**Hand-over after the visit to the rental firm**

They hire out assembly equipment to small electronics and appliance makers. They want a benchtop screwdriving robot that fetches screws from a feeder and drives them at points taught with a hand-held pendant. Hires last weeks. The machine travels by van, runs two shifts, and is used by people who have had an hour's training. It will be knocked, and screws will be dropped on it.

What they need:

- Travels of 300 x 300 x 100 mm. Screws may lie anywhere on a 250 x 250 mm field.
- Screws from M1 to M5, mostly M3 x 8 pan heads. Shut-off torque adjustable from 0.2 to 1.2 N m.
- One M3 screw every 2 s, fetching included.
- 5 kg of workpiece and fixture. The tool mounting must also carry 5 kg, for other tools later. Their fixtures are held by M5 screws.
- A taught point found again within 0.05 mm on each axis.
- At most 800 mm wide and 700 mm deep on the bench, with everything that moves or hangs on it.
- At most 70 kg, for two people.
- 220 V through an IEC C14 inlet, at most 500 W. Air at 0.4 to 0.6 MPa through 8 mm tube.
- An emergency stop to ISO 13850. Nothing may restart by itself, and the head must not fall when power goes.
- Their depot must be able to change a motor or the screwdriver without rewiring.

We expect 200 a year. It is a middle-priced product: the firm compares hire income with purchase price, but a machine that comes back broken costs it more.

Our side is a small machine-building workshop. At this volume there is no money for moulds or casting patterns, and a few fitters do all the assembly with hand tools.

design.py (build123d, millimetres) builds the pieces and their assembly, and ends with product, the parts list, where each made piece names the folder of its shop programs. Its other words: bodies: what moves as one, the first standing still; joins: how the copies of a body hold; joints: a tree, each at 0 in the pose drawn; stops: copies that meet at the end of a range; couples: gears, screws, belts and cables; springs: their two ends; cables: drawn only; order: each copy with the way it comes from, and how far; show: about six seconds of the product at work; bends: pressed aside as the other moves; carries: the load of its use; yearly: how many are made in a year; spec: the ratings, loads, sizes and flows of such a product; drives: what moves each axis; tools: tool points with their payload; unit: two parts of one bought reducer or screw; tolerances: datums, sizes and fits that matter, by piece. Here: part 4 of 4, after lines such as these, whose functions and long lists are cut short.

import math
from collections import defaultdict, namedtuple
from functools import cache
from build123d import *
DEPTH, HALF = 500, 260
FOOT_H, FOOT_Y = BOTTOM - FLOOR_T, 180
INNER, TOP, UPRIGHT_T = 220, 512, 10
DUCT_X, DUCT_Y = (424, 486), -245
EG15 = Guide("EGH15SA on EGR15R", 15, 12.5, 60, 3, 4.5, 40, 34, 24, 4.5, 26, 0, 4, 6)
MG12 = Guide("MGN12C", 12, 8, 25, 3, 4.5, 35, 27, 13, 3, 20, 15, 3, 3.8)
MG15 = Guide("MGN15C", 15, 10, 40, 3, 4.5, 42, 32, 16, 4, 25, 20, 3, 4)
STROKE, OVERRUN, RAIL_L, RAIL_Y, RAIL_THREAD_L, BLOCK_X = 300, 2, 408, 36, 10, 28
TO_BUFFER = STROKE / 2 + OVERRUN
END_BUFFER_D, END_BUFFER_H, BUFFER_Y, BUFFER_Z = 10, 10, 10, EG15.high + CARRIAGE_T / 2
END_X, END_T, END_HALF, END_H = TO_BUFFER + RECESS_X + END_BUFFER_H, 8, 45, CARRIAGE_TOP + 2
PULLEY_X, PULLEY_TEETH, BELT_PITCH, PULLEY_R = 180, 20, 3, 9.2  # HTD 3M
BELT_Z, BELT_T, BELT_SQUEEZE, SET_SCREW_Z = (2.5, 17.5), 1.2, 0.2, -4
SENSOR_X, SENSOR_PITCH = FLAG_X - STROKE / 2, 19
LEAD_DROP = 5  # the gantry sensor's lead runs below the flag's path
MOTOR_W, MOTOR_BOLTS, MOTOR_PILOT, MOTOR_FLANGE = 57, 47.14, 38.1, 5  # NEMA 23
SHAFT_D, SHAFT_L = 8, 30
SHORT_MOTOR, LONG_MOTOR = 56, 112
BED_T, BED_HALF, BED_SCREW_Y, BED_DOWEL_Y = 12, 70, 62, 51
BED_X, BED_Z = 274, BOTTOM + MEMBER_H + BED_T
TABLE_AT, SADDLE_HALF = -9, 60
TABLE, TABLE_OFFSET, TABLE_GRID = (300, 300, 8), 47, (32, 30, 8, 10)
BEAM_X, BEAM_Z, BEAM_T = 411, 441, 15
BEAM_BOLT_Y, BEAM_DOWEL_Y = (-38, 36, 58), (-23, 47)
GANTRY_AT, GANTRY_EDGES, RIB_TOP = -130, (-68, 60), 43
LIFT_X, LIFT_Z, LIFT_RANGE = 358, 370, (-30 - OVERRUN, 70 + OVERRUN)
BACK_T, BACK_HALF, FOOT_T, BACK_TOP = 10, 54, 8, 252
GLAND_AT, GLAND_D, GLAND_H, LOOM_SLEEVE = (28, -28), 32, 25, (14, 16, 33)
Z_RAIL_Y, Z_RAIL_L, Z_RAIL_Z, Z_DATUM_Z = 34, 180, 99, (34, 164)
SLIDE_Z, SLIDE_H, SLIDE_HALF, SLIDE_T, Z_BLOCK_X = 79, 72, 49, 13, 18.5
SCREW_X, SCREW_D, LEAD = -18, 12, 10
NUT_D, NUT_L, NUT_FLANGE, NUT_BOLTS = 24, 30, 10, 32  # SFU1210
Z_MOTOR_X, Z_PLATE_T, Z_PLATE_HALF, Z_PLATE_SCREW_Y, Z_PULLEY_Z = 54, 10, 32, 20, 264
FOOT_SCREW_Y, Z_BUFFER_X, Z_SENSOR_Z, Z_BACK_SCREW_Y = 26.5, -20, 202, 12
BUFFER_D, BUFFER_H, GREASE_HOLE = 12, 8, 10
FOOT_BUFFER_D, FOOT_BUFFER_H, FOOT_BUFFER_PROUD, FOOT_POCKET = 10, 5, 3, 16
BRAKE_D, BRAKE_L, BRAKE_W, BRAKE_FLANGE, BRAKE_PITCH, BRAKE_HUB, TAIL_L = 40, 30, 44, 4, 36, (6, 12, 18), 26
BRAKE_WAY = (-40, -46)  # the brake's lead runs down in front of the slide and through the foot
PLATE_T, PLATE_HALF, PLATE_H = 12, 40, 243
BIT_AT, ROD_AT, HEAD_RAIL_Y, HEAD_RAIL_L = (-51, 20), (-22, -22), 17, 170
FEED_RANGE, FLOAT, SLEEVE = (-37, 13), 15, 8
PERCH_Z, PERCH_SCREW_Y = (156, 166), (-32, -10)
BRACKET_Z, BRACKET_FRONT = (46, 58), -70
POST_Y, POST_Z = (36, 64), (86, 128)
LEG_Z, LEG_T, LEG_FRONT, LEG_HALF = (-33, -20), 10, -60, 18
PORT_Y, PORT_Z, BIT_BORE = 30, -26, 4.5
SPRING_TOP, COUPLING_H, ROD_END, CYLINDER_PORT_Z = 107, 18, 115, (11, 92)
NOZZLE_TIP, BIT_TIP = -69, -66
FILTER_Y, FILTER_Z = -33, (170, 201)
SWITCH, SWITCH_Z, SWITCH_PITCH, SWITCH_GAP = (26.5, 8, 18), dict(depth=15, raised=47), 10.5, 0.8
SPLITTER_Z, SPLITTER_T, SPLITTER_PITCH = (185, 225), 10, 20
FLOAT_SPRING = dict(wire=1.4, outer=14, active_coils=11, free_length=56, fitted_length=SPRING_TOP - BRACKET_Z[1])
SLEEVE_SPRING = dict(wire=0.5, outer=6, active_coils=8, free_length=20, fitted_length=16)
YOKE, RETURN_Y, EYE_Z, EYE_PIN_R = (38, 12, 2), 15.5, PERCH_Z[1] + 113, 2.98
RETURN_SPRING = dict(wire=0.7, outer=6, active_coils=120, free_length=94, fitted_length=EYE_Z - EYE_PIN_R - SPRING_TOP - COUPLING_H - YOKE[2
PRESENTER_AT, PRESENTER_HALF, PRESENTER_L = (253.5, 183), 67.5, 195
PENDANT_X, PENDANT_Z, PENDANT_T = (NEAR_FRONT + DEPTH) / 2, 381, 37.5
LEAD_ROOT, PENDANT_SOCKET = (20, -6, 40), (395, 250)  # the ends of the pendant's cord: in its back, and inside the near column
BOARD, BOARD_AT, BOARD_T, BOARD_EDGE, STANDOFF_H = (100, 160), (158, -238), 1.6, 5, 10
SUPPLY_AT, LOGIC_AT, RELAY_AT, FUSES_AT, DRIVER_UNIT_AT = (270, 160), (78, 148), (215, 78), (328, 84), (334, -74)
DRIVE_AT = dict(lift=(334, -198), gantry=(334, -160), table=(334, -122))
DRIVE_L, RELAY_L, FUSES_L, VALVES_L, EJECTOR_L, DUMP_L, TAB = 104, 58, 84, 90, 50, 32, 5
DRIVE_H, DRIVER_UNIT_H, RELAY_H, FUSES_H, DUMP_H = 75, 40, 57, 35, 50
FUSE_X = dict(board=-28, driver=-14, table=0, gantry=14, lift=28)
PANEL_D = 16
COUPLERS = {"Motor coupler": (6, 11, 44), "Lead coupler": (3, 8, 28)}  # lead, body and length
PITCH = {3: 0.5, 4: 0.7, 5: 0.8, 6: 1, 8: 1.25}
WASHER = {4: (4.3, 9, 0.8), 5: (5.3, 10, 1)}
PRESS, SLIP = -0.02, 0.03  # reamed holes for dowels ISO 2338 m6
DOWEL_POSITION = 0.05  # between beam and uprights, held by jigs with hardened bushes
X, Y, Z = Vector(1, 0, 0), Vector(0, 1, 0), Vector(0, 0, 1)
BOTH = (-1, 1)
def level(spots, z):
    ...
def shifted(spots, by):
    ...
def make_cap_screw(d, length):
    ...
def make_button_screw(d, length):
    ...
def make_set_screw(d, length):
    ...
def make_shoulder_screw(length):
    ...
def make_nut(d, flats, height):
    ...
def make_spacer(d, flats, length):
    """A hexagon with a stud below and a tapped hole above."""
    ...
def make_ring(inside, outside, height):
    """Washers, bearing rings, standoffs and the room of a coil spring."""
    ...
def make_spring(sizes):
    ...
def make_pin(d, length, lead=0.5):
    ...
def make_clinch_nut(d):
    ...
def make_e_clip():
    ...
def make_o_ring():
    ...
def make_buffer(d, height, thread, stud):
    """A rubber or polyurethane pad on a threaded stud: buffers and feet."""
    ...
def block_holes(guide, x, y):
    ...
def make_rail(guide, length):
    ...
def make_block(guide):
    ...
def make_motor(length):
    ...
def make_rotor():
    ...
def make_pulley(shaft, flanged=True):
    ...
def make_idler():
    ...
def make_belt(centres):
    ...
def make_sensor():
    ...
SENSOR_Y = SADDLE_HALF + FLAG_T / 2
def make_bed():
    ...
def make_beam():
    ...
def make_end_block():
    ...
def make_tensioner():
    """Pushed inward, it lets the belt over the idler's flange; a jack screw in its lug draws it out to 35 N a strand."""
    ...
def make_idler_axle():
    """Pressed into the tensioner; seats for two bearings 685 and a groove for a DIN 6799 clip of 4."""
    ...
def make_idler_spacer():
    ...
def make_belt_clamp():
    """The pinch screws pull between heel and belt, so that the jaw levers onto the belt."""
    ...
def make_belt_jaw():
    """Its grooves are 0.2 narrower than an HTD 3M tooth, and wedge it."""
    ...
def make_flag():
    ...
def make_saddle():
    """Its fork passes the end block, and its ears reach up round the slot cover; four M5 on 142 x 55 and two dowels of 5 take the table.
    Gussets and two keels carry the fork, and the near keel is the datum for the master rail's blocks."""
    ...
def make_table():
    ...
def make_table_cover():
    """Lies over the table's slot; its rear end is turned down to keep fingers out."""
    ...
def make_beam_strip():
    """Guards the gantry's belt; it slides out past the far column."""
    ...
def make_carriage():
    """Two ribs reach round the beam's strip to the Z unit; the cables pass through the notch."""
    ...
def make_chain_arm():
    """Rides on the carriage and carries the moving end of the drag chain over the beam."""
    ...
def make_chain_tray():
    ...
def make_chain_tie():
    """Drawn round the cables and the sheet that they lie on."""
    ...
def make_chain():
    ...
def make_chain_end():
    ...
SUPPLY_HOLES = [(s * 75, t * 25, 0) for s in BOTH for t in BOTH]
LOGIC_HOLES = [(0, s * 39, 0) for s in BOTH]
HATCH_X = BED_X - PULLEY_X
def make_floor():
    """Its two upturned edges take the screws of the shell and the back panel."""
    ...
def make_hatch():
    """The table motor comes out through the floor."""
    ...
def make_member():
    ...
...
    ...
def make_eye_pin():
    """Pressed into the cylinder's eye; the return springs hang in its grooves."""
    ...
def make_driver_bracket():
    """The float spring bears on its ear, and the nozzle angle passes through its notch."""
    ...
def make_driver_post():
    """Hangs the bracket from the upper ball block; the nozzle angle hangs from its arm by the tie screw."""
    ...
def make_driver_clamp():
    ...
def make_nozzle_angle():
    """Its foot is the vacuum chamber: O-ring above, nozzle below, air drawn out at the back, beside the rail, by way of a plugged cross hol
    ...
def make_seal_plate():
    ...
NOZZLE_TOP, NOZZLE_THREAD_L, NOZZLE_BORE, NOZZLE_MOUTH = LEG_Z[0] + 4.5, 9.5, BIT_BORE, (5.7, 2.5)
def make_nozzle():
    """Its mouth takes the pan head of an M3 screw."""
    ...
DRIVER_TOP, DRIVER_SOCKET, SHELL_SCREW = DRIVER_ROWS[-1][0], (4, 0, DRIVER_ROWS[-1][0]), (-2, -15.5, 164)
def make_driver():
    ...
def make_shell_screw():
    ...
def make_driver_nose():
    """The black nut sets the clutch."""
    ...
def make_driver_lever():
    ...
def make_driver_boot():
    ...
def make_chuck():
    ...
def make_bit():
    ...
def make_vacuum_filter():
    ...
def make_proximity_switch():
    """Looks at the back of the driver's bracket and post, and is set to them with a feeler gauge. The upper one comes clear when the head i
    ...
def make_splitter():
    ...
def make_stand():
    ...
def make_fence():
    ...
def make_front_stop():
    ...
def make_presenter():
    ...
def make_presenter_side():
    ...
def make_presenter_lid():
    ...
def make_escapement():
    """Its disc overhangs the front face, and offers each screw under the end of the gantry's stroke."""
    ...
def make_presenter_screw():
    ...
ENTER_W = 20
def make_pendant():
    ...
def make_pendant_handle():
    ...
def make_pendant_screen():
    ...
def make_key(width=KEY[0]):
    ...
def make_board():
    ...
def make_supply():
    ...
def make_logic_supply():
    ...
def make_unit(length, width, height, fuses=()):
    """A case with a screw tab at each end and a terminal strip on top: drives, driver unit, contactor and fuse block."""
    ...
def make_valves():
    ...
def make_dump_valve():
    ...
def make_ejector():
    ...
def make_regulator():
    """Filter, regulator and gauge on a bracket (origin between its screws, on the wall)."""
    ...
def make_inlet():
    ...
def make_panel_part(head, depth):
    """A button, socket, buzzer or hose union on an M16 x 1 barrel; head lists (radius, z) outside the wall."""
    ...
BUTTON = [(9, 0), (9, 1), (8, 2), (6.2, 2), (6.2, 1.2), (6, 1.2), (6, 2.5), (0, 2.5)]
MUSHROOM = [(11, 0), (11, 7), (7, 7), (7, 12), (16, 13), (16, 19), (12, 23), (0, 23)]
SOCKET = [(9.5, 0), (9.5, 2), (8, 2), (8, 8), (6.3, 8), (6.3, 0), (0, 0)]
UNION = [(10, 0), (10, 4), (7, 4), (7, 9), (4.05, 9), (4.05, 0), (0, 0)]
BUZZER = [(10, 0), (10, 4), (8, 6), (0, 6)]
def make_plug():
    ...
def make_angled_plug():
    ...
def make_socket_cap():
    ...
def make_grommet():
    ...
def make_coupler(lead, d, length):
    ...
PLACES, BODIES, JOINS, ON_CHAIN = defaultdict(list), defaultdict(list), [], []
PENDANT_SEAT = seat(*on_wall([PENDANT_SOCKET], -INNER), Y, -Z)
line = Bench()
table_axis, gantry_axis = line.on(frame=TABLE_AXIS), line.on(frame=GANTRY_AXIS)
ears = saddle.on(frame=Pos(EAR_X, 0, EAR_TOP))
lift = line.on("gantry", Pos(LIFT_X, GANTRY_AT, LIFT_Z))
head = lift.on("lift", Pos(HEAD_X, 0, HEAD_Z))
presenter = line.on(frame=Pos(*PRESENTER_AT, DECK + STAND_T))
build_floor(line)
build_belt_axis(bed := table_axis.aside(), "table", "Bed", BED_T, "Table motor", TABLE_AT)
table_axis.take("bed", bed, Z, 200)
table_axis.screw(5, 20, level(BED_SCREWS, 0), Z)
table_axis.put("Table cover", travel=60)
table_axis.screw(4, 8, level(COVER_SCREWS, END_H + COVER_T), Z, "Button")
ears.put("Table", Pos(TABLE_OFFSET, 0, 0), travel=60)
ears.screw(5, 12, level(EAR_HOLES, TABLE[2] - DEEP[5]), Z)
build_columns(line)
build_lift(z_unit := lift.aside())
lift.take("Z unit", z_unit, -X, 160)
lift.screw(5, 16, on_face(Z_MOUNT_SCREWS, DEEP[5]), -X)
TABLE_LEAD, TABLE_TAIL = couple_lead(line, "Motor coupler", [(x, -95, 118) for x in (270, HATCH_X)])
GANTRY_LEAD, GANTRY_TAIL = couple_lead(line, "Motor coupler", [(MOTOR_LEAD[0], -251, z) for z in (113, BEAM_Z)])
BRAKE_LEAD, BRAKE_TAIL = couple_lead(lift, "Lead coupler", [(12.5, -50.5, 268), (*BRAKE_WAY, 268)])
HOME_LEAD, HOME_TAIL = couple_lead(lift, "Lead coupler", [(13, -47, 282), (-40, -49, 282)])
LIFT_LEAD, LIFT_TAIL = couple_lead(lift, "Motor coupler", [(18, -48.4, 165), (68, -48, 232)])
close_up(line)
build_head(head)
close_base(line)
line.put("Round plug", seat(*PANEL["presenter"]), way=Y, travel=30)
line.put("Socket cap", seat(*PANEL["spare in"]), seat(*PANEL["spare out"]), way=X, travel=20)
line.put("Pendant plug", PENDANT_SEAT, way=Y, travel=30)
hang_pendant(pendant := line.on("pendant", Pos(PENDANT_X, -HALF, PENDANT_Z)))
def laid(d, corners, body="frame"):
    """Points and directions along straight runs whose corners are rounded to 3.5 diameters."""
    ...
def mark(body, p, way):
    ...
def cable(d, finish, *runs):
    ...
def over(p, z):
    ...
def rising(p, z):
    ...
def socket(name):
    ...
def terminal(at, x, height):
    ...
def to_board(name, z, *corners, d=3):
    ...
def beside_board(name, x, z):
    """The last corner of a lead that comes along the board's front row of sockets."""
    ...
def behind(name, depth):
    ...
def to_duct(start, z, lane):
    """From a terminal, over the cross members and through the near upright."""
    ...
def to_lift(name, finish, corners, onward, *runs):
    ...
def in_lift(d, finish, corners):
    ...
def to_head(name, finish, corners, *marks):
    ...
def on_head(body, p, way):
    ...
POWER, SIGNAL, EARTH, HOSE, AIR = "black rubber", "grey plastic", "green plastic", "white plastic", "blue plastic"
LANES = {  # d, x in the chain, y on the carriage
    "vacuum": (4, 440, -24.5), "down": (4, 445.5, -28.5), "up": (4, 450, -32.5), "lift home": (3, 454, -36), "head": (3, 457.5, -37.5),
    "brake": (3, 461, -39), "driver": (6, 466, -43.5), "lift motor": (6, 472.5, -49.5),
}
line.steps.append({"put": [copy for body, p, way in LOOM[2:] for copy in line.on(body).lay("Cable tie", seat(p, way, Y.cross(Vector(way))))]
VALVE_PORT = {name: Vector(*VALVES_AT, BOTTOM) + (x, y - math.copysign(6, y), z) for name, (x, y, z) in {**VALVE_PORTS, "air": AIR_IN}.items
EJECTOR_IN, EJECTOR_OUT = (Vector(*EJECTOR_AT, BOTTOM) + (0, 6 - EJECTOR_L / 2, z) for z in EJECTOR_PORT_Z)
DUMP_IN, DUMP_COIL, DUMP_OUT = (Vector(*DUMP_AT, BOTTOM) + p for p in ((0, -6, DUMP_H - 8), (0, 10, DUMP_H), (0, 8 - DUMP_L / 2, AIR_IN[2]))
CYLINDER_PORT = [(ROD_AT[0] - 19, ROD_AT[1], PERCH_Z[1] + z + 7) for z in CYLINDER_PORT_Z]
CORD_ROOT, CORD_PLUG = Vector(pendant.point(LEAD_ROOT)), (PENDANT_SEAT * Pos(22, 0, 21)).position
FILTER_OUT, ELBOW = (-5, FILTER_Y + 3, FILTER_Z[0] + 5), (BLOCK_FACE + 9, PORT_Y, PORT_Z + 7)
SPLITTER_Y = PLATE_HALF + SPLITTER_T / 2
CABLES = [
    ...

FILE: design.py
    to_board("stop", 67, behind("stop", 30), behind("stop", 50), over(behind("stop", 70), 67), (120, 175, 67), (156, 175, 67), beside_board("stop", 156, 67)),
    to_board("table home", 62, table_axis.point((SENSOR_X, SENSOR_Y + 6.7, 5)), table_axis.point((SENSOR_X, BED_HALF + 12, 5)), (BED_X + SENSOR_X, BED_HALF + 12, 62), (156, 40, 62), beside_board("table home", 156, 62)),
    cable(6, POWER, laid(6, [*rising(terminal(DRIVE_AT["table"], -20, DRIVE_H), 118), *TABLE_LEAD])),
    cable(6, POWER, laid(6, [*TABLE_TAIL, over(TABLE_TAIL[1], 55), (HATCH_X, -MOTOR_W / 2, 55)])),
    cable(6, POWER, laid(6, [*to_duct(terminal(DRIVE_AT["gantry"], 34, DRIVE_H), 113, MOTOR_LEAD[0])[:-1], *GANTRY_LEAD])),
    cable(6, POWER, laid(6, [*GANTRY_TAIL, (MOTOR_LEAD[0], -PULLEY_X - MOTOR_W / 2, BEAM_Z)])),
    cable(3, SIGNAL, laid(3, [*to_duct(socket("gantry home"), 122, 430), (430, DUCT_Y, 200), (SENSOR_LEAD[0], DUCT_Y, 300),
                              *[(SENSOR_LEAD[0], y, SENSOR_LEAD[1]) for y in (DUCT_Y, -END_X)], *[(SENSOR_LEAD[0], y, SENSOR_LEAD[1] - LEAD_DROP) for y in (-PULLEY_X, SENSOR_X - 3.5)]])),
    cable(4, SIGNAL, laid(4, [*rising(socket("pendant"), 102), (430, socket("pendant").Y, 102), (430, -253, 102), (PENDANT_SOCKET[0], -253, 200),
                              *on_wall([PENDANT_SOCKET], -253), PENDANT_SEAT.position - Y * 16])),
    cable(4, POWER, [mark("pendant", CORD_ROOT + X * x, X) for x in (0, 20)],
          laid(4, [CORD_ROOT + X * 31, (504, CORD_ROOT.Y, CORD_ROOT.Z), (504, -240, CORD_ROOT.Z), (504, -216, 400), (504, -216, 352), (480, CORD_PLUG.Y, 335), (480, CORD_PLUG.Y, 150), over(CORD_PLUG, 150), CORD_PLUG])),
    cable(5, POWER, laid(5, [behind("presenter", -34), behind("presenter", -137), (300, HALF + 137, 165), (300, PRESENTER_AT[1] + PRESENTER_L, 165)])),
    to_lift("lift motor", POWER, to_duct(terminal(DRIVE_AT["lift"], 34, DRIVE_H), 113, LANES["lift motor"][1]), LIFT_LEAD),
    in_lift(6, POWER, [*LIFT_TAIL, LIFT_TAIL[1] + Y * 21]),
    to_lift("brake", SIGNAL, to_duct(socket("brake"), 119, LANES["brake"][1]), [(18, -39, 160), (12.5, -39, 175), (12.5, -50.5, 205), *BRAKE_LEAD]),
    in_lift(3, SIGNAL, [*BRAKE_TAIL, (*BRAKE_WAY, -14), (SCREW_X, 1 - BRAKE_D / 2, -14)]),
    to_lift("lift home", SIGNAL, to_duct(socket("lift home"), 122, LANES["lift home"][1]), [(18, -36, 170), over(HOME_LEAD[0], 210), *HOME_LEAD]),
    in_lift(3, SIGNAL, [*HOME_TAIL, (HOME_TAIL[1].X, -51.5, Z_SENSOR_Z), (-15, -51.5, Z_SENSOR_Z), (-8, Z_SENSOR_Y - 6.7, Z_SENSOR_Z)]),
    to_head("driver", POWER, [*rising(terminal(DRIVER_UNIT_AT, 40, DRIVER_UNIT_H), 104), (LANES["driver"][1], DRIVER_UNIT_AT[1], 104), (LANES["driver"][1], DUCT_Y, 104)],
            on_head("lift", (-62, 6, 308), (0.35, 0.15, -0.92)), *[on_head("float", Vector(*BIT_AT, z) + DRIVER_SOCKET, -Z) for z in (58, 7)]),
    to_head("head", SIGNAL, to_duct(socket("head"), 122, LANES["head"][1]),
            on_head("lift", (-50, 26, 305), (0.65, 0.3, -0.75)), on_head("lift", (-11, SPLITTER_Y, 258), (0.5, 0.1, -0.85)), on_head("lift", (PLATE_T / 2, SPLITTER_Y, SPLITTER_Z[1]), -Z)),
    *[cable(3, SIGNAL, laid(3, [head.point((x, y, z)) for y, z in ((PLATE_HALF + SWITCH[1], low), (60, low), (60, 135), (SPLITTER_Y, 170), (SPLITTER_Y, SPLITTER_Z[0]))], "lift"))
      for x, low in zip((10, 2), SWITCH_Z.values())],
    to_head("down", HOSE, [VALVE_PORT["down"], (LANES["down"][1], DUCT_Y, VALVE_PORT["down"].Z)],
            on_head("lift", (-100, -6, 315), (-0.1, -0.15, -1)), on_head("lift", (-71, -16, 293), (0.85, -0.2, -0.35)), on_head("lift", shifted(CYLINDER_PORT, Z * 7)[1], -Z), on_head("lift", CYLINDER_PORT[1], -Z)),
    to_head("up", HOSE, [VALVE_PORT["up"], (LANES["up"][1], DUCT_Y, VALVE_PORT["up"].Z)],
            on_head("lift", (-60, -20, 305), (0.4, -0.35, -0.85)), on_head("lift", (-43, -31, 255), (0.1, 0, -1)), on_head("lift", shifted(CYLINDER_PORT, Z * 7)[0], -Z), on_head("lift", CYLINDER_PORT[0], -Z)),
    to_head("vacuum", HOSE, [EJECTOR_OUT, (EJECTOR_OUT.X, -40, EJECTOR_OUT.Z), (EJECTOR_OUT.X, -75, 72), (EJECTOR_OUT.X, -165, 72), (LANES["vacuum"][1], -200, 72), (LANES["vacuum"][1], DUCT_Y, 72)],
            on_head("lift", (-50, 17, 305), (0.65, -0.05, -0.75)), on_head("lift", (-12, 4, 258), (0.35, -0.25, -0.9)), on_head("lift", (-5, FILTER_Y, FILTER_Z[1] + 2), -Z), on_head("lift", (-5, FILTER_Y, FILTER_Z[1] - 2), -Z)),
    cable(4, HOSE, [on_head("lift", FILTER_OUT, Y), on_head("lift", (-5, 45, FILTER_OUT[2]), Y), on_head("feed", (-7, 92, 145), -Z)],  # its bow gives the feed's stroke
          laid(4, [head.point(p) for p in ((-7, 62, 114), (-7, 36.5, 114), (-7, 36.5, 25), (-7, PORT_Y, -5), ELBOW)], "sleeve")),
    cable(4, HOSE, laid(4, [VALVE_PORT["vacuum"], EJECTOR_IN])),
    cable(8, AIR, laid(8, [DUMP_OUT, VALVE_PORT["air"]])),
    cable(8, AIR, laid(8, [behind("air", 15), (DUMP_IN.X, 190, 108), over(DUMP_IN, 108), DUMP_IN])),
    cable(8, AIR, laid(8, [(DEPTH + 21, EDGE_Y + 14, 250), (DEPTH + 21, 190, 250), (DEPTH + 38, 190, 200), (DEPTH + 38, 190, 108), behind("air", -2)])),
]


def copies(name, piece):
    return [place * piece for place in PLACES[name]]


if __name__ == "__main__":
    assembly = Compound(children=[
        *copies("Floor", make_floor()),  # Floor
        *copies("Hatch", make_hatch()),  # Hatch
        *copies("Cross member", make_member()),  # Cross member
        *copies("Deck", make_deck()),  # Deck
        *copies("Back panel", make_back_panel()),  # Back panel
        *copies("Near side", make_near_side()),  # Near side
        *copies("Far side", make_far_side()),  # Far side
        *copies("Bed", make_bed()),  # Bed
        *copies("Beam", make_beam()),  # Beam
        *copies("End block", make_end_block()),  # End block
        *copies("Tensioner", make_tensioner()),  # Tensioner
        *copies("Idler axle", make_idler_axle()),  # Idler axle
        *copies("Idler spacer", make_idler_spacer()),  # Idler spacer
        *copies("Belt clamp", make_belt_clamp()),  # Belt clamp
        *copies("Belt jaw", make_belt_jaw()),  # Belt jaw
        *copies("Flag", make_flag()),  # Flag
        *copies("Saddle", make_saddle()),  # Saddle
        *copies("Table cover", make_table_cover()),  # Table cover
        *copies("Table", make_table()),  # Table
        *copies("Near upright", make_near_upright()),  # Near upright
        *copies("Far upright", make_far_upright()),  # Far upright
        *copies("Near cover", make_near_cover()),  # Near cover
        *copies("Far cover", make_far_cover()),  # Far cover
        *copies("Near cap", make_near_cap()),  # Near cap
        *copies("Far cap", make_far_cap()),  # Far cap
        *copies("Tie bar", make_tie_bar()),  # Tie bar
        *copies("Carriage", make_carriage()),  # Carriage
        *copies("Chain arm", make_chain_arm()),  # Chain arm
        *copies("Chain tray", make_chain_tray()),  # Chain tray
        *copies("Beam strip", make_beam_strip()),  # Beam strip
        *copies("Hood", make_hood()),  # Hood
        *copies("Motor cover", make_motor_cover()),  # Motor cover
        *copies("Holster", make_holster()),  # Holster
        *copies("Back plate", make_back_plate()),  # Back plate
        *copies("Lift foot", make_lift_foot()),  # Lift foot
        *copies("Slide", make_slide()),  # Slide
        *copies("Lift flag", make_lift_flag()),  # Lift flag
        *copies("Bearing shelf", make_bearing_shelf()),  # Bearing shelf
        *copies("Bearing cap", make_bearing_cap()),  # Bearing cap
        *copies("Collar", make_collar()),  # Collar
        *copies("Motor plate", make_motor_plate()),  # Motor plate
        *copies("Z cover", make_z_cover()),  # Z cover
        *copies("Z side", make_z_side()),  # Z side
        *copies("Z lid", make_z_lid()),  # Z lid
        *copies("Head plate", make_head_plate()),  # Head plate
        *copies("Cylinder shelf", make_cylinder_shelf()),  # Cylinder shelf
        *copies("Push rod", make_push_rod()),  # Push rod
        *copies("Float spring", make_spring(FLOAT_SPRING)),  # Float spring
        *copies("Sleeve spring", make_spring(SLEEVE_SPRING)),  # Sleeve spring
        *copies("Return spring", make_spring(RETURN_SPRING)),  # Return spring
        *copies("Spring yoke", make_spring_yoke()),  # Spring yoke
        *copies("Eye pin", make_eye_pin()),  # Eye pin
        *copies("Bush", make_bush()),  # Bush
        *copies("Driver bracket", make_driver_bracket()),  # Driver bracket
        *copies("Driver post", make_driver_post()),  # Driver post
        *copies("Driver clamp", make_driver_clamp()),  # Driver clamp
        *copies("Nozzle angle", make_nozzle_angle()),  # Nozzle angle
        *copies("Seal plate", make_seal_plate()),  # Seal plate
        *copies("Nozzle", make_nozzle()),  # Nozzle
        *copies("Stand", make_stand()),  # Stand
        *copies("Fence", make_fence()),  # Fence
        *copies("Front stop", make_front_stop()),  # Front stop
        *copies("Controller board", make_board()),  # Controller board
        *copies("Axis rail", make_rail(EG15, RAIL_L)),  # Axis rail
        *copies("Axis block", make_block(EG15)),  # Axis block
        *copies("Lift rail", make_rail(MG12, Z_RAIL_L)),  # Lift rail
        *copies("Lift block", make_block(MG12)),  # Lift block
        *copies("Head rail", make_rail(MG15, HEAD_RAIL_L)),  # Head rail
        *copies("Head block", make_block(MG15)),  # Head block
        *copies("Table motor", make_motor(SHORT_MOTOR)),  # Table motor
        *copies("Table motor rotor", make_rotor()),  # Table motor rotor
        *copies("Gantry motor", make_motor(LONG_MOTOR)),  # Gantry motor
        *copies("Gantry motor rotor", make_rotor()),  # Gantry motor rotor
        *copies("Lift brake", make_lift_brake()),  # Lift brake
        *copies("Brake hub", make_brake_hub()),  # Brake hub
        *copies("Hub screw", make_set_screw(3, 3)),  # Hub screw
        *copies("Lift motor", make_motor(SHORT_MOTOR)),  # Lift motor
        *copies("Lift motor rotor", make_rotor()),  # Lift motor rotor
        *copies("Motor pulley", make_pulley(SHAFT_D)),  # Motor pulley
        *copies("Screw pulley", make_pulley(6, False)),  # Screw pulley
        *copies("Idler", make_idler()),  # Idler
        *copies("Long belt", make_belt(2 * PULLEY_X)),  # Long belt
        *copies("Short belt", make_belt(Z_MOTOR_X - SCREW_X)),  # Short belt
        *copies("Idler bearing inner", make_ring(5, 6.9, 5)),  # Idler bearing inner
        *copies("Idler bearing outer", make_ring(6.95, 11, 5)),  # Idler bearing outer
        *copies("Tail bearing inner", make_ring(6, 8.2, 5)),  # Tail bearing inner
        *copies("Tail bearing outer", make_ring(8.25, 13, 5)),  # Tail bearing outer
        *copies("Thrust bearing inner", make_ring(8, 12.5, BEARING_W)),  # Thrust bearing inner
        *copies("Thrust bearing outer", make_ring(12.55, 22, BEARING_W)),  # Thrust bearing outer
        *copies("Ball screw", make_ball_screw()),  # Ball screw
        *copies("Ball nut", make_ball_nut()),  # Ball nut
        *copies("Grease nipple", make_nipple()),  # Grease nipple
        *copies("Screw lock nut", make_nut(8, 14, 6.5)),  # Screw lock nut
        *copies("Buffer", make_buffer(BUFFER_D, BUFFER_H, 4, 6)),  # Buffer
        *copies("End buffer", make_buffer(END_BUFFER_D, END_BUFFER_H, 4, 6)),  # End buffer
        *copies("Foot buffer", make_buffer(FOOT_BUFFER_D, FOOT_BUFFER_H, 4, 6)),  # Foot buffer
        *copies("Stop post", make_spacer(4, 7, STOP_POST_L)),  # Stop post
        *copies("Lid post", make_spacer(4, 7, LID_POST_L)),  # Lid post
        *copies("Foot", make_buffer(36, FOOT_H, 8, 15)),  # Foot
        *copies("Home sensor", make_sensor()),  # Home sensor
        *copies("Proximity switch", make_proximity_switch()),  # Proximity switch
        *copies("Sensor splitter", make_splitter()),  # Sensor splitter
        *copies("Motor coupler", make_coupler(*COUPLERS["Motor coupler"])),  # Motor coupler
        *copies("Lead coupler", make_coupler(*COUPLERS["Lead coupler"])),  # Lead coupler
        *copies("Drag chain", make_chain()),  # Drag chain
        *copies("Chain end", make_chain_end()),  # Chain end
        *copies("Gland", make_gland()),  # Gland
        *copies("Gland nut", make_nut(GLAND_D, 39, 6)),  # Gland nut
        *copies("Loom sleeve", make_ring(*LOOM_SLEEVE)),  # Loom sleeve
        *copies("Cable tie", make_cable_tie()),  # Cable tie
        *copies("Chain tie", make_chain_tie()),  # Chain tie
        *copies("Grommet", make_grommet()),  # Grommet
        *copies("Cylinder", make_cylinder()),  # Cylinder
        *copies("Piston rod", make_piston_rod()),  # Piston rod
        *copies("Rod nut", make_nut(6, 10, 3.2)),  # Rod nut
        *copies("Rod washer", make_ring(4.3, 12, 1)),  # Rod washer
        *copies("Flow control", make_fitting(True)),  # Flow control
        *copies("Vacuum elbow", make_fitting(False)),  # Vacuum elbow
        *copies("Port plug", make_set_screw(3, 3)),  # Port plug
        *copies("Vacuum filter", make_vacuum_filter()),  # Vacuum filter
        *copies("Bit seal", make_o_ring()),  # Bit seal
        *copies("Nozzle nut", make_nut(8, 13, 4)),  # Nozzle nut
        *copies("Tie screw", make_shoulder_screw(TIE_L)),  # Tie screw
        *copies("Driver", make_driver()),  # Driver
        *copies("Driver nose", make_driver_nose()),  # Driver nose
        *copies("Driver lever", make_driver_lever()),  # Driver lever
        *copies("Driver screw", make_shell_screw()),  # Driver screw
        *copies("Driver boot", make_driver_boot()),  # Driver boot
        *copies("Chuck", make_chuck()),  # Chuck
        *copies("Bit", make_bit()),  # Bit
        *copies("Presenter", make_presenter()),  # Presenter
        *copies("Presenter side", make_presenter_side()),  # Presenter side
        *copies("Presenter lid", make_presenter_lid()),  # Presenter lid
        *copies("Escapement", make_escapement()),  # Escapement
        *copies("Presenter screw", make_presenter_screw()),  # Presenter screw
        *copies("Pendant", make_pendant()),  # Pendant
        *copies("Pendant handle", make_pendant_handle()),  # Pendant handle
        *copies("Pendant screen", make_pendant_screen()),  # Pendant screen
        *copies("Enter key", make_key(ENTER_W)),  # Enter key
        *copies("Grey key", make_key()),  # Grey key
        *copies("Blue key", make_key()),  # Blue key
        *copies("Red key", make_key()),  # Red key
        *copies("Orange key", make_key()),  # Orange key
        *copies("Dark key", make_key()),  # Dark key
        *copies("Supply", make_supply()),  # Supply
        *copies("Logic supply", make_logic_supply()),  # Logic supply
        *copies("Stepper drive", make_unit(DRIVE_L, 34, DRIVE_H)),  # Stepper drive
        *copies("Driver unit", make_unit(DRIVE_L, 46, DRIVER_UNIT_H)),  # Driver unit
        *copies("Stop relay", make_unit(RELAY_L, 45, RELAY_H)),  # Stop relay
        *copies("Fuse block", make_unit(FUSES_L, 32, FUSES_H, FUSE_X.values())),  # Fuse block
        *copies("Valve island", make_valves()),  # Valve island
        *copies("Dump valve", make_dump_valve()),  # Dump valve
        *copies("Ejector", make_ejector()),  # Ejector
        *copies("Regulator", make_regulator()),  # Regulator
        *copies("Mains inlet", make_inlet()),  # Mains inlet
        *copies("Start button", make_panel_part(BUTTON, 25)),  # Start button
        *copies("Reset button", make_panel_part(BUTTON, 25)),  # Reset button
        *copies("Stop button", make_panel_part(MUSHROOM, 30)),  # Stop button
        *copies("Buzzer", make_panel_part(BUZZER, 10)),  # Buzzer
        *copies("Air union", make_panel_part(UNION, 15)),  # Air union
        *copies("Round socket", make_panel_part(SOCKET, 10)),  # Round socket
        *copies("Round plug", make_plug()),  # Round plug
        *copies("Pendant socket", make_panel_part(SOCKET, 16)),  # Pendant socket
        *copies("Pendant plug", make_angled_plug()),  # Pendant plug
        *copies("Socket cap", make_socket_cap()),  # Socket cap
        *copies("Panel nut", make_nut(PANEL_D, 19, 3)),  # Panel nut
        *copies("Standoff", make_ring(3, 4.2, STANDOFF_H)),  # Standoff
        *copies("Earth stud", make_pin(5, 12, 0.3)),  # Earth stud
        *copies("Guide stud", make_pin(5, 12, 0.3)),  # Guide stud
        *copies("Toothed washer", make_ring(5.3, 10, 0.8)),  # Toothed washer
        *copies("Earth nut", make_nut(5, 8, 4.7)),  # Earth nut
        *copies("Nut M3", make_nut(3, 5.5, 2.4)),  # Nut M3
        *copies("Nut M4", make_nut(4, 7, 3.2)),  # Nut M4
        *copies("Washer M4", make_ring(*WASHER[4])),  # Washer M4
        *copies("Washer M5", make_ring(*WASHER[5])),  # Washer M5
        *copies("Clinch nut M3", make_clinch_nut(3)),  # Clinch nut M3
        *copies("Clinch nut M4", make_clinch_nut(4)),  # Clinch nut M4
        *copies("Clinch nut M5", make_clinch_nut(5)),  # Clinch nut M5
        *copies("Dowel 3x10", make_pin(3, 10, 0.3)),  # Dowel 3x10
        *copies("Dowel 4x8", make_pin(4, 8)),  # Dowel 4x8
        *copies("Dowel 4x16", make_pin(4, 16)),  # Dowel 4x16
        *copies("Dowel 5x12", make_pin(5, 12)),  # Dowel 5x12
        *copies("Dowel 5x16", make_pin(5, 16)),  # Dowel 5x16
        *copies("E-clip", make_e_clip()),  # E-clip
        *copies("Set screw", make_set_screw(4, 5)),  # Set screw
        *copies("Button screw M3x5", make_button_screw(3, 5)),  # Button screw M3x5
        *copies("Button screw M3x6", make_button_screw(3, 6)),  # Button screw M3x6
        *copies("Button screw M4x6", make_button_screw(4, 6)),  # Button screw M4x6
        *copies("Button screw M4x8", make_button_screw(4, 8)),  # Button screw M4x8
        *copies("Button screw M4x10", make_button_screw(4, 10)),  # Button screw M4x10
        *copies("Button screw M4x12", make_button_screw(4, 12)),  # Button screw M4x12
        *copies("Cap screw M3x6", make_cap_screw(3, 6)),  # Cap screw M3x6
        *copies("Cap screw M3x8", make_cap_screw(3, 8)),  # Cap screw M3x8
        *copies("Cap screw M3x10", make_cap_screw(3, 10)),  # Cap screw M3x10
        *copies("Cap screw M3x12", make_cap_screw(3, 12)),  # Cap screw M3x12
        *copies("Cap screw M3x16", make_cap_screw(3, 16)),  # Cap screw M3x16
        *copies("Cap screw M4x8", make_cap_screw(4, 8)),  # Cap screw M4x8
        *copies("Cap screw M4x10", make_cap_screw(4, 10)),  # Cap screw M4x10
        *copies("Cap screw M4x12", make_cap_screw(4, 12)),  # Cap screw M4x12
        *copies("Cap screw M4x16", make_cap_screw(4, 16)),  # Cap screw M4x16
        *copies("Cap screw M4x20", make_cap_screw(4, 20)),  # Cap screw M4x20
        *copies("Cap screw M4x25", make_cap_screw(4, 25)),  # Cap screw M4x25
        *copies("Cap screw M4x35", make_cap_screw(4, 35)),  # Cap screw M4x35
        *copies("Cap screw M5x8", make_cap_screw(5, 8)),  # Cap screw M5x8
        *copies("Cap screw M5x12", make_cap_screw(5, 12)),  # Cap screw M5x12
        *copies("Cap screw M5x16", make_cap_screw(5, 16)),  # Cap screw M5x16
        *copies("Cap screw M5x20", make_cap_screw(5, 20)),  # Cap screw M5x20
        *copies("Cap screw M6x25", make_cap_screw(6, 25)),  # Cap screw M6x25
        *copies("Cap screw M8x25", make_cap_screw(8, 25)),  # Cap screw M8x25
    ])


def made(folder, material, finish, **more):
    return {"folder": folder, "material": material, "finish": finish, **more}


def bought(name, finish, grams, **more):
    return {"bought": name, "finish": finish, "grams": grams, **more}


def thread(d, pitch, z0, z1, male=False, at=(0, 0)):
    return {"male": male, "d": d, "pitch": pitch, "from": [*at, z0], "to": [*at, z1]}


def hole_thread(d, mouth, inward, depth):
    return {"male": False, "d": d, "pitch": PITCH[d], "from": list(Vector(mouth)), "to": list(Vector(mouth) + inward * depth)}


def spacer_threads(d, length):
    return [thread(d, PITCH[d], 0, -2 * d, True), thread(d, PITCH[d], length, length - 3 * d)]


def guide_name(guide, length):
    return f"linear guide {guide.name}, rail {length} long with two ball blocks"


def block_threads(guide):
    return [hole_thread(guide.block_screw, p, -Z, guide.thread) for p in level(block_holes(guide, 0, 0), guide.high)]


def joint(name, kind, on, bench, at, axis, **more):
    return {"name": name, "type": kind, "on": on, "moves": name, "at": bench.point(at), "axis": bench.way(axis), **more}


def dowel_holes(d, spots):
    return {"features": [{"at": list(p), "d": d, "size": "H7", "position": DOWEL_POSITION} for p in spots]}


def belt_axis_joints(name, bench, at, **more):
    return [
        joint(name, "slide", "frame", bench, (at, 0, EG15.high), X, range=[-TO_BUFFER - at, TO_BUFFER - at], **more),
        joint(name + " pulley", "hinge", "frame", bench, (-PULLEY_X, 0, 0), Z),
        joint(name + " idler", "hinge", "frame", bench, (PULLEY_X, 0, 0), Z),
    ]


ALU, STEEL, SHEET, STAINLESS = "aluminium 6061-T6", "mild steel S235", "steel DC01", "stainless steel 303"
PAINT, BARE, BLACK, GREY, ZINC = "#b6b5a5 paint", "aluminium", "black anodised aluminium", "dark grey anodised aluminium", "zinc steel"
TABLE_MOTOR, GANTRY_MOTOR = "stepper motor NEMA 23 x 56, 1.2 N m, 48 V 3 A", "stepper motor NEMA 23 x 112, 2.8 N m, 48 V 3 A"
LIFT_MOTOR = "stepper motor NEMA 23 x 56 with short lead, 1.2 N m, 48 V 3 A"
LIFT_BRAKE = "spring-applied power-off brake 24 V 7 W, 0.5 N m, 40 x 30, with hub of bore 6"
BALL_SCREW, CYLINDER = "ball screw SFU1210 x 308 with nut and machined ends", f"air cylinder ISO 6432, bore 16, stroke {FEED}, double acting"
DRIVER = "electric screwdriver: geared motor 24 V 60 W with shut-off clutch, 0.15 to 1.47 N m, 1000 rpm"
PRESENTER, PENDANT = "screw presenter 24 V for M1 to M5, with rotary escapement", "teach pendant 24 V with 320 x 240 colour screen"
CHAIN = "link drag chain 12 x 41, radius 48, with end brackets"
PANEL_THREAD, PULLEY_THREAD = [thread(PANEL_D, 1, 0, -10, True)], [hole_thread(4, way * 9 + Z * SET_SCREW_Z, -way, 5) for way in (X, Y)]
TURN = PULLEY_TEETH * BELT_PITCH
PICK_LIFT, WORK_LIFT = 50, -20  # from these heights the cylinder's stroke ends on the presenter's screw, and 5 above the table
DOWN, UP = FEED_RANGE

product = {
    "name": "Benchtop screwdriving robot",
    "yearly": 200,
    "pieces": {
        "Floor": made("floor", STEEL, ZINC),
        "Hatch": made("hatch", SHEET, ZINC),
        "Cross member": made("cross_member", ALU, BARE),
        "Deck": made("deck", SHEET, PAINT),
        "Back panel": made("back_panel", SHEET, PAINT),
        "Near side": made("near_side", SHEET, PAINT),
        "Far side": made("far_side", SHEET, PAINT),
        "Bed": made("bed", ALU, BARE),
        "Beam": made("beam", ALU, BARE),
        "End block": made("end_block", ALU, BLACK),
        "Tensioner": made("tensioner", ALU, BARE),
        "Idler axle": made("idler_axle", "alloy steel 42CrMo4", "blackened steel"),
        "Idler spacer": made("idler_spacer", STAINLESS, "stainless steel"),
        "Belt clamp": made("belt_clamp", ALU, BARE),
        "Belt jaw": made("belt_jaw", ALU, BARE),
        "Flag": made("flag", SHEET, ZINC),
        "Saddle": made("saddle", ALU, GREY),
        "Table cover": made("table_cover", SHEET, PAINT),
        "Table": made("table", ALU, BARE),
        "Near upright": made("near_upright", STEEL, PAINT),
        "Far upright": made("far_upright", STEEL, PAINT),
        "Near cover": made("near_cover", SHEET, PAINT),
        "Far cover": made("far_cover", SHEET, PAINT),
        "Near cap": made("near_cap", SHEET, PAINT),
        "Far cap": made("far_cap", SHEET, PAINT),
        "Tie bar": made("tie_bar", ALU, BARE),
        "Carriage": made("carriage", ALU, BARE),
        "Chain arm": made("chain_arm", SHEET, ZINC),
        "Chain tray": made("chain_tray", SHEET, ZINC),
        "Beam strip": made("beam_strip", "stainless steel 304", "stainless steel"),
        "Hood": made("hood", SHEET, PAINT),
        "Motor cover": made("motor_cover", SHEET, "#0c3470 paint"),
        "Holster": made("holster", STEEL, PAINT),
        "Back plate": made("back_plate", ALU, BARE),
        "Lift foot": made("lift_foot", ALU, BARE),
        "Slide": made("slide", ALU, BLACK),
        "Lift flag": made("lift_flag", SHEET, ZINC),
        "Bearing shelf": made("bearing_shelf", ALU, BARE),
        "Bearing cap": made("bearing_cap", STEEL, ZINC),
        "Collar": made("collar", STAINLESS, "stainless steel"),
        "Motor plate": made("motor_plate", ALU, BARE),
        "Z cover": made("z_cover", SHEET, PAINT),
        "Z side": made("z_side", SHEET, PAINT),
        "Z lid": made("z_lid", SHEET, PAINT),
        "Head plate": made("head_plate", ALU, BARE),
        "Cylinder shelf": made("cylinder_shelf", ALU, BARE),
        "Push rod": made("push_rod", STAINLESS, "stainless steel", threads=[thread(6, 1, SPRING_TOP + COUPLING_H, SPRING_TOP + COUPLING_H - ROD_THREAD_L)]),
        "Float spring": made("float_spring", "spring steel", "brass"),
        "Sleeve spring": made("sleeve_spring", "stainless steel 304", "stainless steel"),
        "Return spring": made("return_spring", "spring steel", "steel"),
        "Spring yoke": made("spring_yoke", SHEET, ZINC),
        "Eye pin": made("eye_pin", STAINLESS, "stainless steel"),
        "Bush": made("bush", "phosphor bronze", "bronze"),
        "Driver bracket": made("driver_bracket", ALU, BARE),
        "Driver post": made("driver_post", ALU, BARE),
        "Driver clamp": made("driver_clamp", ALU, BARE),
        "Nozzle angle": made("nozzle_angle", ALU, BARE, threads=[thread(*NOZZLE_THREAD, LEG_Z[0], LEG_Z[0] + 5, at=BIT_AT)]),
        "Seal plate": made("seal_plate", "stainless steel 304", "stainless steel"),
        "Nozzle": made("nozzle", STAINLESS, "stainless steel", threads=[thread(*NOZZLE_THREAD, NOZZLE_TOP, NOZZLE_TOP - NOZZLE_THREAD_L, True)]),
        "Stand": made("stand", ALU, BARE),
        "Fence": made("fence", ALU, BARE),
        "Front stop": made("front_stop", ALU, GREY),
        "Controller board": made("controller_board", "FR4", "green plastic"),
        "Axis rail": bought(guide_name(EG15, RAIL_L), "steel", 480),
        "Axis block": bought(guide_name(EG15, RAIL_L), "steel", 90, threads=block_threads(EG15)),

        "Lift rail": bought(guide_name(MG12, Z_RAIL_L), "steel", 114),
        "Lift block": bought(guide_name(MG12, Z_RAIL_L), "steel", 34, threads=block_threads(MG12)),
        "Head rail": bought(guide_name(MG15, HEAD_RAIL_L), "blackened steel", 164),
        "Head block": bought(guide_name(MG15, HEAD_RAIL_L), "blackened steel", 59, threads=block_threads(MG15)),
        "Table motor": bought(TABLE_MOTOR, "black paint", 670),
        "Table motor rotor": bought(TABLE_MOTOR, "steel", 28),
        "Gantry motor": bought(GANTRY_MOTOR, "black paint", 1520),
        "Gantry motor rotor": bought(GANTRY_MOTOR, "steel", 28),
        "Lift brake": bought(LIFT_BRAKE, "black paint", 230),
        "Brake hub": bought(LIFT_BRAKE, "steel", 11.5, threads=[hole_thread(3, way * (BRAKE_HUB[1] / 2) + Z * (BRAKE_HUB[2] / 2), -way, 3) for way in (X, Y)]),
        "Hub screw": {"bought": "ISO4026 M3x3"},
        "Lift motor": bought(LIFT_MOTOR, "black paint", 670),
        "Lift motor rotor": bought(LIFT_MOTOR, "steel", 28),
        "Motor pulley": bought("timing pulley HTD 3M, 20 teeth, 15 wide, bore 8", "aluminium", 16, threads=PULLEY_THREAD),
        "Screw pulley": bought("timing pulley HTD 3M, 20 teeth, 15 wide, bore 6, without flanges", "aluminium", 16, threads=PULLEY_THREAD),
        "Idler": bought("idler pulley HTD 3M, 20 teeth, 15 wide, bore 11", "aluminium", 9),
        "Long belt": bought("timing belt HTD 780-3M-15", "black rubber", 30, material="rubber"),
        "Short belt": bought("timing belt HTD 204-3M-15", "black rubber", 8, material="rubber"),
        "Idler bearing inner": {"bought": "BEARING 685"},
        "Idler bearing outer": {"bought": "BEARING 685"},
        "Tail bearing inner": {"bought": "BEARING 686"},
        "Tail bearing outer": {"bought": "BEARING 686"},
        "Thrust bearing inner": bought("angular contact ball bearing 708A, 8 x 22 x 7", "steel", 4),
        "Thrust bearing outer": bought("angular contact ball bearing 708A, 8 x 22 x 7", "steel", 8),
        "Ball screw": bought(BALL_SCREW, "steel", 216, threads=[thread(8, 1, *LOCK_THREAD, True)]),
        "Ball nut": bought(BALL_SCREW, "steel", 140, threads=[hole_thread(6, (0, 20, NUT_FLANGE / 2), -Y, 7)]),
        "Grease nipple": bought("flush grease nipple DIN 3405, M6", ZINC, 2, threads=[thread(6, 1, 0, -5.5, True)]),
        "Screw lock nut": bought("bearing lock nut M8 x 1, 14 across, with locking screw", "blackened steel", 6, threads=[thread(8, 1, 0, 6.5)]),
        "Buffer": bought("polyurethane buffer 12 x 8 on an M4 stud, 90 Shore A", "black rubber", 2.5, threads=[thread(4, 0.7, 0, -6, True)]),
        "End buffer": bought("polyurethane buffer 10 x 10 on an M4 stud, 70 Shore A", "black rubber", 2, threads=[thread(4, 0.7, 0, -6, True)]),
        "Foot buffer": bought("polyurethane buffer 10 x 5 on an M4 stud, 70 Shore A", "black rubber", 1.5, threads=[thread(4, 0.7, 0, -6, True)]),
        "Stop post": bought("steel hexagon spacer M4 x 25, male and female", ZINC, 8, threads=spacer_threads(4, STOP_POST_L)),
        "Lid post": bought("steel hexagon spacer M4 x 55, male and female", ZINC, 18, threads=spacer_threads(4, LID_POST_L)),
        "Foot": bought("rubber foot 36 x 12 on an M8 stud", "black rubber", 30, threads=[thread(8, 1.25, 0, -15, True)]),
        "Home sensor": bought("slotted optical sensor 5 to 24 V, NPN, with keyed plug", "black plastic", 5),
        "Proximity switch": bought("flat inductive proximity switch 24 V, NPN, range 4 mm", "black plastic", 10),
        "Sensor splitter": bought("two-way sensor splitter 24 V with keyed plugs", "black plastic", 12),
        "Motor coupler": bought("keyed in-line plug and socket, 4 poles, 60 V 5 A", "black plastic", 8),
        "Lead coupler": bought("keyed in-line plug and socket, 3 poles, 30 V 2 A", "black plastic", 2.5),
        "Drag chain": bought(CHAIN, "black plastic", 55, material="PA6", flexible=True),
        "Chain end": bought(CHAIN, "black plastic", 3, material="PA6"),
        "Gland": bought("nylon cable gland M32 x 1.5", "#dcdcd0 plastic", 35, threads=[thread(GLAND_D, 1.5, 0, -9, True)]),
        "Gland nut": bought("nylon lock nut M32 x 1.5", "#dcdcd0 plastic", 5, threads=[thread(GLAND_D, 1.5, 0, 6)]),
        "Loom sleeve": bought("rubber cable sleeve 14 x 16", "black rubber", 3, material="rubber"),
        "Cable tie": bought("cable tie 3.6 wide", "black plastic", 0.4, material="PA6"),
        "Chain tie": bought("cable tie 3.6 wide, 140 long", "black plastic", 0.6, material="PA6"),
        "Grommet": bought("snap-in blind grommet for a 10 mm hole", "black rubber", 1, material="rubber"),
        "Cylinder": bought(CYLINDER, "stainless steel", 85, threads=[thread(*NOSE_THREAD, 0, -NOSE_L, True), *[hole_thread(5, (-10, 0, z), X, 5) for z in CYLINDER_PORT_Z]]),
        "Piston rod": bought(CYLINDER, "chrome", 28, threads=[thread(6, 1, ROD_END - PERCH_Z[1], ROD_END - PERCH_Z[1] + 16, True)]),
        "Rod nut": {"bought": "ISO4035 M6"},
        "Rod washer": bought("large washer ISO 7093, M4", "zinc steel", 0.8),
        "Flow control": bought("flow control elbow M5 for 4 mm tube", "#c8c8c0 plastic", 7, threads=[thread(5, 0.8, 0, -4, True)]),
        "Vacuum elbow": bought("push-in elbow M5 for 4 mm tube", "dark grey plastic", 4, threads=[thread(5, 0.8, 0, -4, True)]),
        "Port plug": {"bought": "ISO4026 M3x3"},
        "Vacuum filter": bought("in-line vacuum filter for 4 mm tube", "white plastic", 8),
        "Bit seal": {"bought": "ORING 4x1.5"},
        "Nozzle nut": {"bought": "ISO4035 M8x0.75"},
        "Tie screw": bought(f"shoulder screw 4 x {TIE_L}, M3", "steel", 6, threads=[thread(3, 0.5, -TIE_L, -TIE_L - 5, True)]),
        "Driver": bought(DRIVER, "#e07a10 plastic", 400, threads=[thread(12, 1, DRIVER_TOP, DRIVER_TOP + 7, True, DRIVER_SOCKET[:2])]),
        "Driver nose": bought(DRIVER, "black plastic", 60),
        "Driver lever": bought(DRIVER, "black plastic", 4),
        "Driver screw": bought(DRIVER, "blackened steel", 0.2),
        "Driver boot": bought("keyed locking plug M12, 6 poles, 24 V 4 A, with bend relief", "black rubber", 8, threads=[thread(12, 1, 0, 7)]),
        "Chuck": bought(DRIVER, "steel", 11),
        "Bit": bought("screwdriver bit PH1 x 82, 4 mm half-moon shank, held by the chuck's spring clip", "steel", 6),
        "Presenter": bought(PRESENTER, "#d2d2c8 paint", 2500),
        "Presenter side": bought(PRESENTER, "#2c2c2c paint", 350),
        "Presenter lid": bought(PRESENTER, "clear", 50),
        "Escapement": bought(PRESENTER, "blackened steel", 90),
        "Presenter screw": bought(PRESENTER, "steel", 1),
        "Pendant": bought(PENDANT, "#222326 plastic", 400),
        "Pendant handle": bought(PENDANT, "#d8620e plastic", 12),
        "Pendant screen": bought(PENDANT, "#0e1410 plastic", 30),
        "Enter key": bought(PENDANT, "#c4cacc plastic", 0.5),
        "Grey key": bought(PENDANT, "#c4cacc plastic", 0.4),
        "Blue key": bought(PENDANT, "#3c8cc8 plastic", 0.4),
        "Red key": bought(PENDANT, "#a01828 plastic", 0.4),
        "Orange key": bought(PENDANT, "#d8620e plastic", 0.4),
        "Dark key": bought(PENDANT, "#3c3030 plastic", 0.4),
        "Supply": bought("switching power supply 220 V to 48 V 350 W with fan", "aluminium", 760, threads=[hole_thread(4, p, Z, 5) for p in SUPPLY_HOLES]),
        "Logic supply": bought("switching power supply 220 V to 24 V 150 W", "aluminium", 480, threads=[hole_thread(3, p, Z, 5) for p in LOGIC_HOLES]),
        "Stepper drive": bought("microstepping drive 48 V 4.2 A", "black paint", 260),
        "Driver unit": bought("screwdriver control unit 24 V 3 A", "dark grey plastic", 250),
        "Stop relay": bought("mini contactor with four poles and a mirror contact, coil 24 V, contacts 20 A", "grey plastic", 220),
        "Fuse block": bought("fuse block 58 V with five separately fed blade fuses, four of 3 A and one of 4 A", "black plastic", 70),
        "Valve island": bought("manifold with two spring-return 5/2 solenoid valves 24 V 3 W", "aluminium", 380),
        "Dump valve": bought("normally closed 3/2 solenoid exhaust valve 24 V 3 W with pressure switch", "aluminium", 90),
        "Ejector": bought("vacuum ejector with vacuum switch 24 V", "grey plastic", 70),
        "Regulator": bought("air filter-regulator with gauge, 0.05 to 0.85 MPa", "dark grey paint", 260),
        "Mains inlet": bought("IEC C14 mains inlet 250 V 6 A with switch, slow 4 A fuse and filter", "black plastic", 70),
        "Start button": bought("push button 16 mm, 24 V, green", "green plastic", 12, threads=PANEL_THREAD),
        "Reset button": bought("push button 16 mm, 24 V, yellow", "yellow plastic", 12, threads=PANEL_THREAD),
        "Stop button": bought("latching emergency stop button 16 mm, 24 V 3 A", "red plastic", 25, threads=PANEL_THREAD),
        "Buzzer": bought("panel buzzer 16 mm, 24 V", "#701018 plastic", 10, threads=PANEL_THREAD),
        "Air union": bought("bulkhead union for 8 mm tube", "nickel", 20, threads=PANEL_THREAD),
        "Round socket": bought("round locking socket GX16", "chrome", 10, threads=[*PANEL_THREAD, thread(PANEL_D, 1, 2, 8, True)]),
        "Round plug": bought("round locking plug GX16", "chrome", 16, threads=[thread(PANEL_D, 1, 3, 8)]),
        "Pendant socket": bought("round locking socket GX16 with long barrel", "chrome", 14, threads=[thread(PANEL_D, 1, 0, -16, True), thread(PANEL_D, 1, 2, 8, True)]),
        "Pendant plug": bought("angled round locking plug GX16", "chrome", 18, threads=[thread(PANEL_D, 1, 3, 8)]),
        "Socket cap": bought("dust cap for a GX16 socket", "chrome", 4, threads=[thread(PANEL_D, 1, 3, 8)]),
        "Panel nut": bought("panel nut M16 x 1", "nickel", 2, threads=[thread(PANEL_D, 1, 0, 3)]),
        "Standoff": {"bought": "STANDOFF M3x10"},
        "Earth stud": {"bought": "STUD M5x12"},
        "Guide stud": {"bought": "STUD M5x12"},
        "Toothed washer": bought("toothed lock washer DIN 6797 A, M5", ZINC, 0.2),
        "Earth nut": {"bought": "ISO4032 M5"},
        "Nut M3": {"bought": "ISO4032 M3"},
        "Nut M4": {"bought": "ISO4032 M4"},
        "Washer M4": {"bought": "ISO7089 M4"},
        "Washer M5": {"bought": "ISO7089 M5"},
        "Clinch nut M3": {"bought": "CLINCH M3"},
        "Clinch nut M4": {"bought": "CLINCH M4"},
        "Clinch nut M5": {"bought": "CLINCH M5"},
        "E-clip": {"bought": "DIN6799 4"},
        "Set screw": {"bought": "ISO4026 M4x5"},
        **{name: {"bought": "ISO2338 " + name.split()[-1]} for name in PLACES if name.startswith("Dowel")},
        **{name: {"bought": "ISO4762 " + name.split()[-1]} for name in PLACES if name.startswith("Cap screw")},
        **{name: {"bought": "ISO7380 " + name.split()[-1], "finish": ZINC} for name in PLACES if name.startswith("Button screw")},
    },
    "tolerances": {
        "Beam": dowel_holes(5 + SLIP, [(s * (INNER - 4), y, -BEAM_T / 2) for s in BOTH for y in BEAM_DOWEL_Y]),
        **{side + " upright": dowel_holes(5 + PRESS, on_wall(BEAM_DOWELS, s * EDGE_Y)) for s, side in ((-1, "Near"), (1, "Far"))},
    },
    "bodies": dict(BODIES),
    "joins": JOINS,
    "joints": [
        *belt_axis_joints("table", table_axis, TABLE_AT),
        *belt_axis_joints("gantry", gantry_axis, GANTRY_AT, after={"lift": PICK_LIFT}),
        joint("lift", "slide", "gantry", lift, (SCREW_X, 0, SLIDE_Z), Z, range=list(LIFT_RANGE)),
        joint("lift screw", "hinge", "gantry", lift, (SCREW_X, 0, SHELF_TOP), Z),
        joint("lift pulley", "hinge", "gantry", lift, (Z_MOTOR_X, 0, BACK_TOP), Z),
        joint("feed", "slide", "lift", head, (*ROD_AT, PERCH_Z[0]), Z, range=list(FEED_RANGE)),
        joint("float", "slide", "feed", head, (*ROD_AT, BRACKET_Z[1]), Z, range=[0, FLOAT]),
        joint("sleeve", "slide", "float", head, (*TIE_AT, POST_Z[0]), Z, range=[0, SLEEVE]),
        joint("spindle", "hinge", "float", head, (*BIT_AT, 10), -Z),
        joint("pendant", "slide", "frame", pendant, (0, -PENDANT_T / 2, 0), Z, range=[0, 120], loose=True),
    ],
    "stops": [
        {"joint": "table", "at": -TO_BUFFER - TABLE_AT, "between": ["Saddle-1", "End buffer-1"]},
        {"joint": "table", "at": TO_BUFFER - TABLE_AT, "between": ["Saddle-1", "End buffer-3"]},
        {"joint": "gantry", "at": -TO_BUFFER - GANTRY_AT, "between": ["Carriage-1", "End buffer-5"]},
        {"joint": "gantry", "at": TO_BUFFER - GANTRY_AT, "between": ["Carriage-1", "End buffer-7"]},
        {"joint": "lift", "at": LIFT_RANGE[0], "between": ["Slide-1", "Foot buffer-1"]},
        {"joint": "lift", "at": LIFT_RANGE[1], "between": ["Slide-1", "Buffer-1"]},
        {"joint": "feed", "at": DOWN, "between": ["Piston rod-1", "Cylinder-1"]},
        {"joint": "feed", "at": UP, "between": ["Piston rod-1", "Cylinder-1"]},
        {"joint": "float", "at": 0, "between": ["Bush-1", "Rod washer-1"]},
        {"joint": "float", "at": FLOAT, "between": ["Bush-1", "Push rod-1"]},
        {"joint": "sleeve", "at": 0, "between": ["Tie screw-1", "Driver post-1"]},
        {"joint": "sleeve", "at": SLEEVE, "between": ["Nozzle angle-1", "Driver post-1"]},
    ],
    "couples": [
        *[couple for k, name in ((1, "table"), (2, "gantry")) for couple in (
            {"follows": name + " pulley", "drive": name, "ratio": -360 / TURN, "between": [f"Motor pulley-{k}", f"Belt jaw-{k}"], "belt": f"Long belt-{k}"},
            {"follows": name + " idler", "drive": name + " pulley", "between": [f"Idler-{k}", f"Motor pulley-{k}"], "belt": f"Long belt-{k}"},
        )],
        {"follows": "lift screw", "drive": "lift", "ratio": -360 / LEAD, "between": ["Ball screw-1", "Ball nut-1"], "unit": True},
        {"follows": "lift pulley", "drive": "lift screw", "between": ["Motor pulley-3", "Screw pulley-1"], "belt": "Short belt-1"},
    ],
    "springs": [
        {"copy": "Float spring-1", "from": ["feed", head.point((*ROD_AT, SPRING_TOP))], "to": ["float", head.point((*ROD_AT, BRACKET_Z[1]))]},
        {"copy": "Sleeve spring-1", "from": ["sleeve", head.point((*TIE_AT, LEG_TOP))], "to": ["float", head.point((*TIE_AT, LEG_TOP + SLEEVE_SPRING["fitted_length"]))]},
        *[{"copy": f"Return spring-{k}", "from": ["feed", head.point((*spot, YOKE_TOP))], "to": ["lift", head.point((*spot, EYE_Z - EYE_PIN_R))]} for k, spot in enumerate(RETURN_SPOTS, 1)],
    ],
    "bends": [["Drag chain-1", copy] for copy in ON_CHAIN],
    "drives": [  # a stepper's peak is its holding force, and rated what is left at full speed
        {"joint": "table", "by": ["Table motor-1", "Table motor rotor-1"], "rated": 65, "peak": 120, "speed": 500},
        {"joint": "gantry", "by": ["Gantry motor-1", "Gantry motor rotor-1"], "rated": 100, "peak": 150, "speed": 500},
        {"joint": "lift", "by": ["Lift motor-1", "Lift motor rotor-1"], "rated": 150, "peak": 640, "speed": 250, "brake": True},
        {"joint": "feed", "by": ["Cylinder-1", "Piston rod-1"], "rated": 68, "peak": 100, "speed": 200},
        {"joint": "spindle", "by": ["Driver nose-1", "Chuck-1"], "rated": 0.5, "peak": 1.47, "speed": 6000},
    ],
    "tools": [
        {"on": "Head plate-1", "at": head.point((*BIT_AT, NOZZLE_TIP)), "payload_kg": 5},
        {"on": "Table-1", "at": ears.point((TABLE_OFFSET, 0, TABLE[2])), "payload_kg": 5},
    ],
    "carries": [{"on": ["Table-1"], "newtons": 90}],  # 5 kg of work and the driver's thrust
    "cables": CABLES,
    "order": line.steps,
    "show": [
        {"move": {"lift": PICK_LIFT, "feed": UP, "table": -100}, "seconds": 0.5},
        {"move": {"gantry": STROKE / 2 - GANTRY_AT}, "seconds": 0.9},
        {"move": {"feed": DOWN}, "seconds": 0.4},
        {"move": {"feed": UP}, "seconds": 0.4},
        {"move": {"gantry": 150, "table": 110}, "seconds": 0.7},
        {"move": {"lift": WORK_LIFT}, "seconds": 0.5},
        {"move": {"feed": DOWN, "spindle": 1800}, "seconds": 0.7},
        {"move": {"feed": UP}, "seconds": 0.4},
        {"move": {"lift": PICK_LIFT, "table": 20}, "seconds": 0.5},
        {"move": {"gantry": STROKE / 2 - GANTRY_AT}, "seconds": 0.4},
        {"move": {"feed": DOWN}, "seconds": 0.4},
        {"move": {"feed": UP}, "seconds": 0.4},
        {"move": {"gantry": 0, "table": 0}, "seconds": 0.9},
        {"move": {"lift": WORK_LIFT}, "seconds": 0.5},
        {"move": {"feed": DOWN, "spindle": 3600}, "seconds": 0.7},
        {"move": {"lift": 0, "feed": 0}, "seconds": 0.3},
    ],
    "spec": {
        "size": [None, 680, None], "grams": 60000, "volts": 220, "watts": 500,
        "flows": [{"of": "air", "bar": 0.8, "in": head.point((BIT_AT[0] + 2.2, BIT_AT[1], NOZZLE_TIP + 1)), "out": head.point(ELBOW)}],  # the vacuum that holds the screw
    },
}
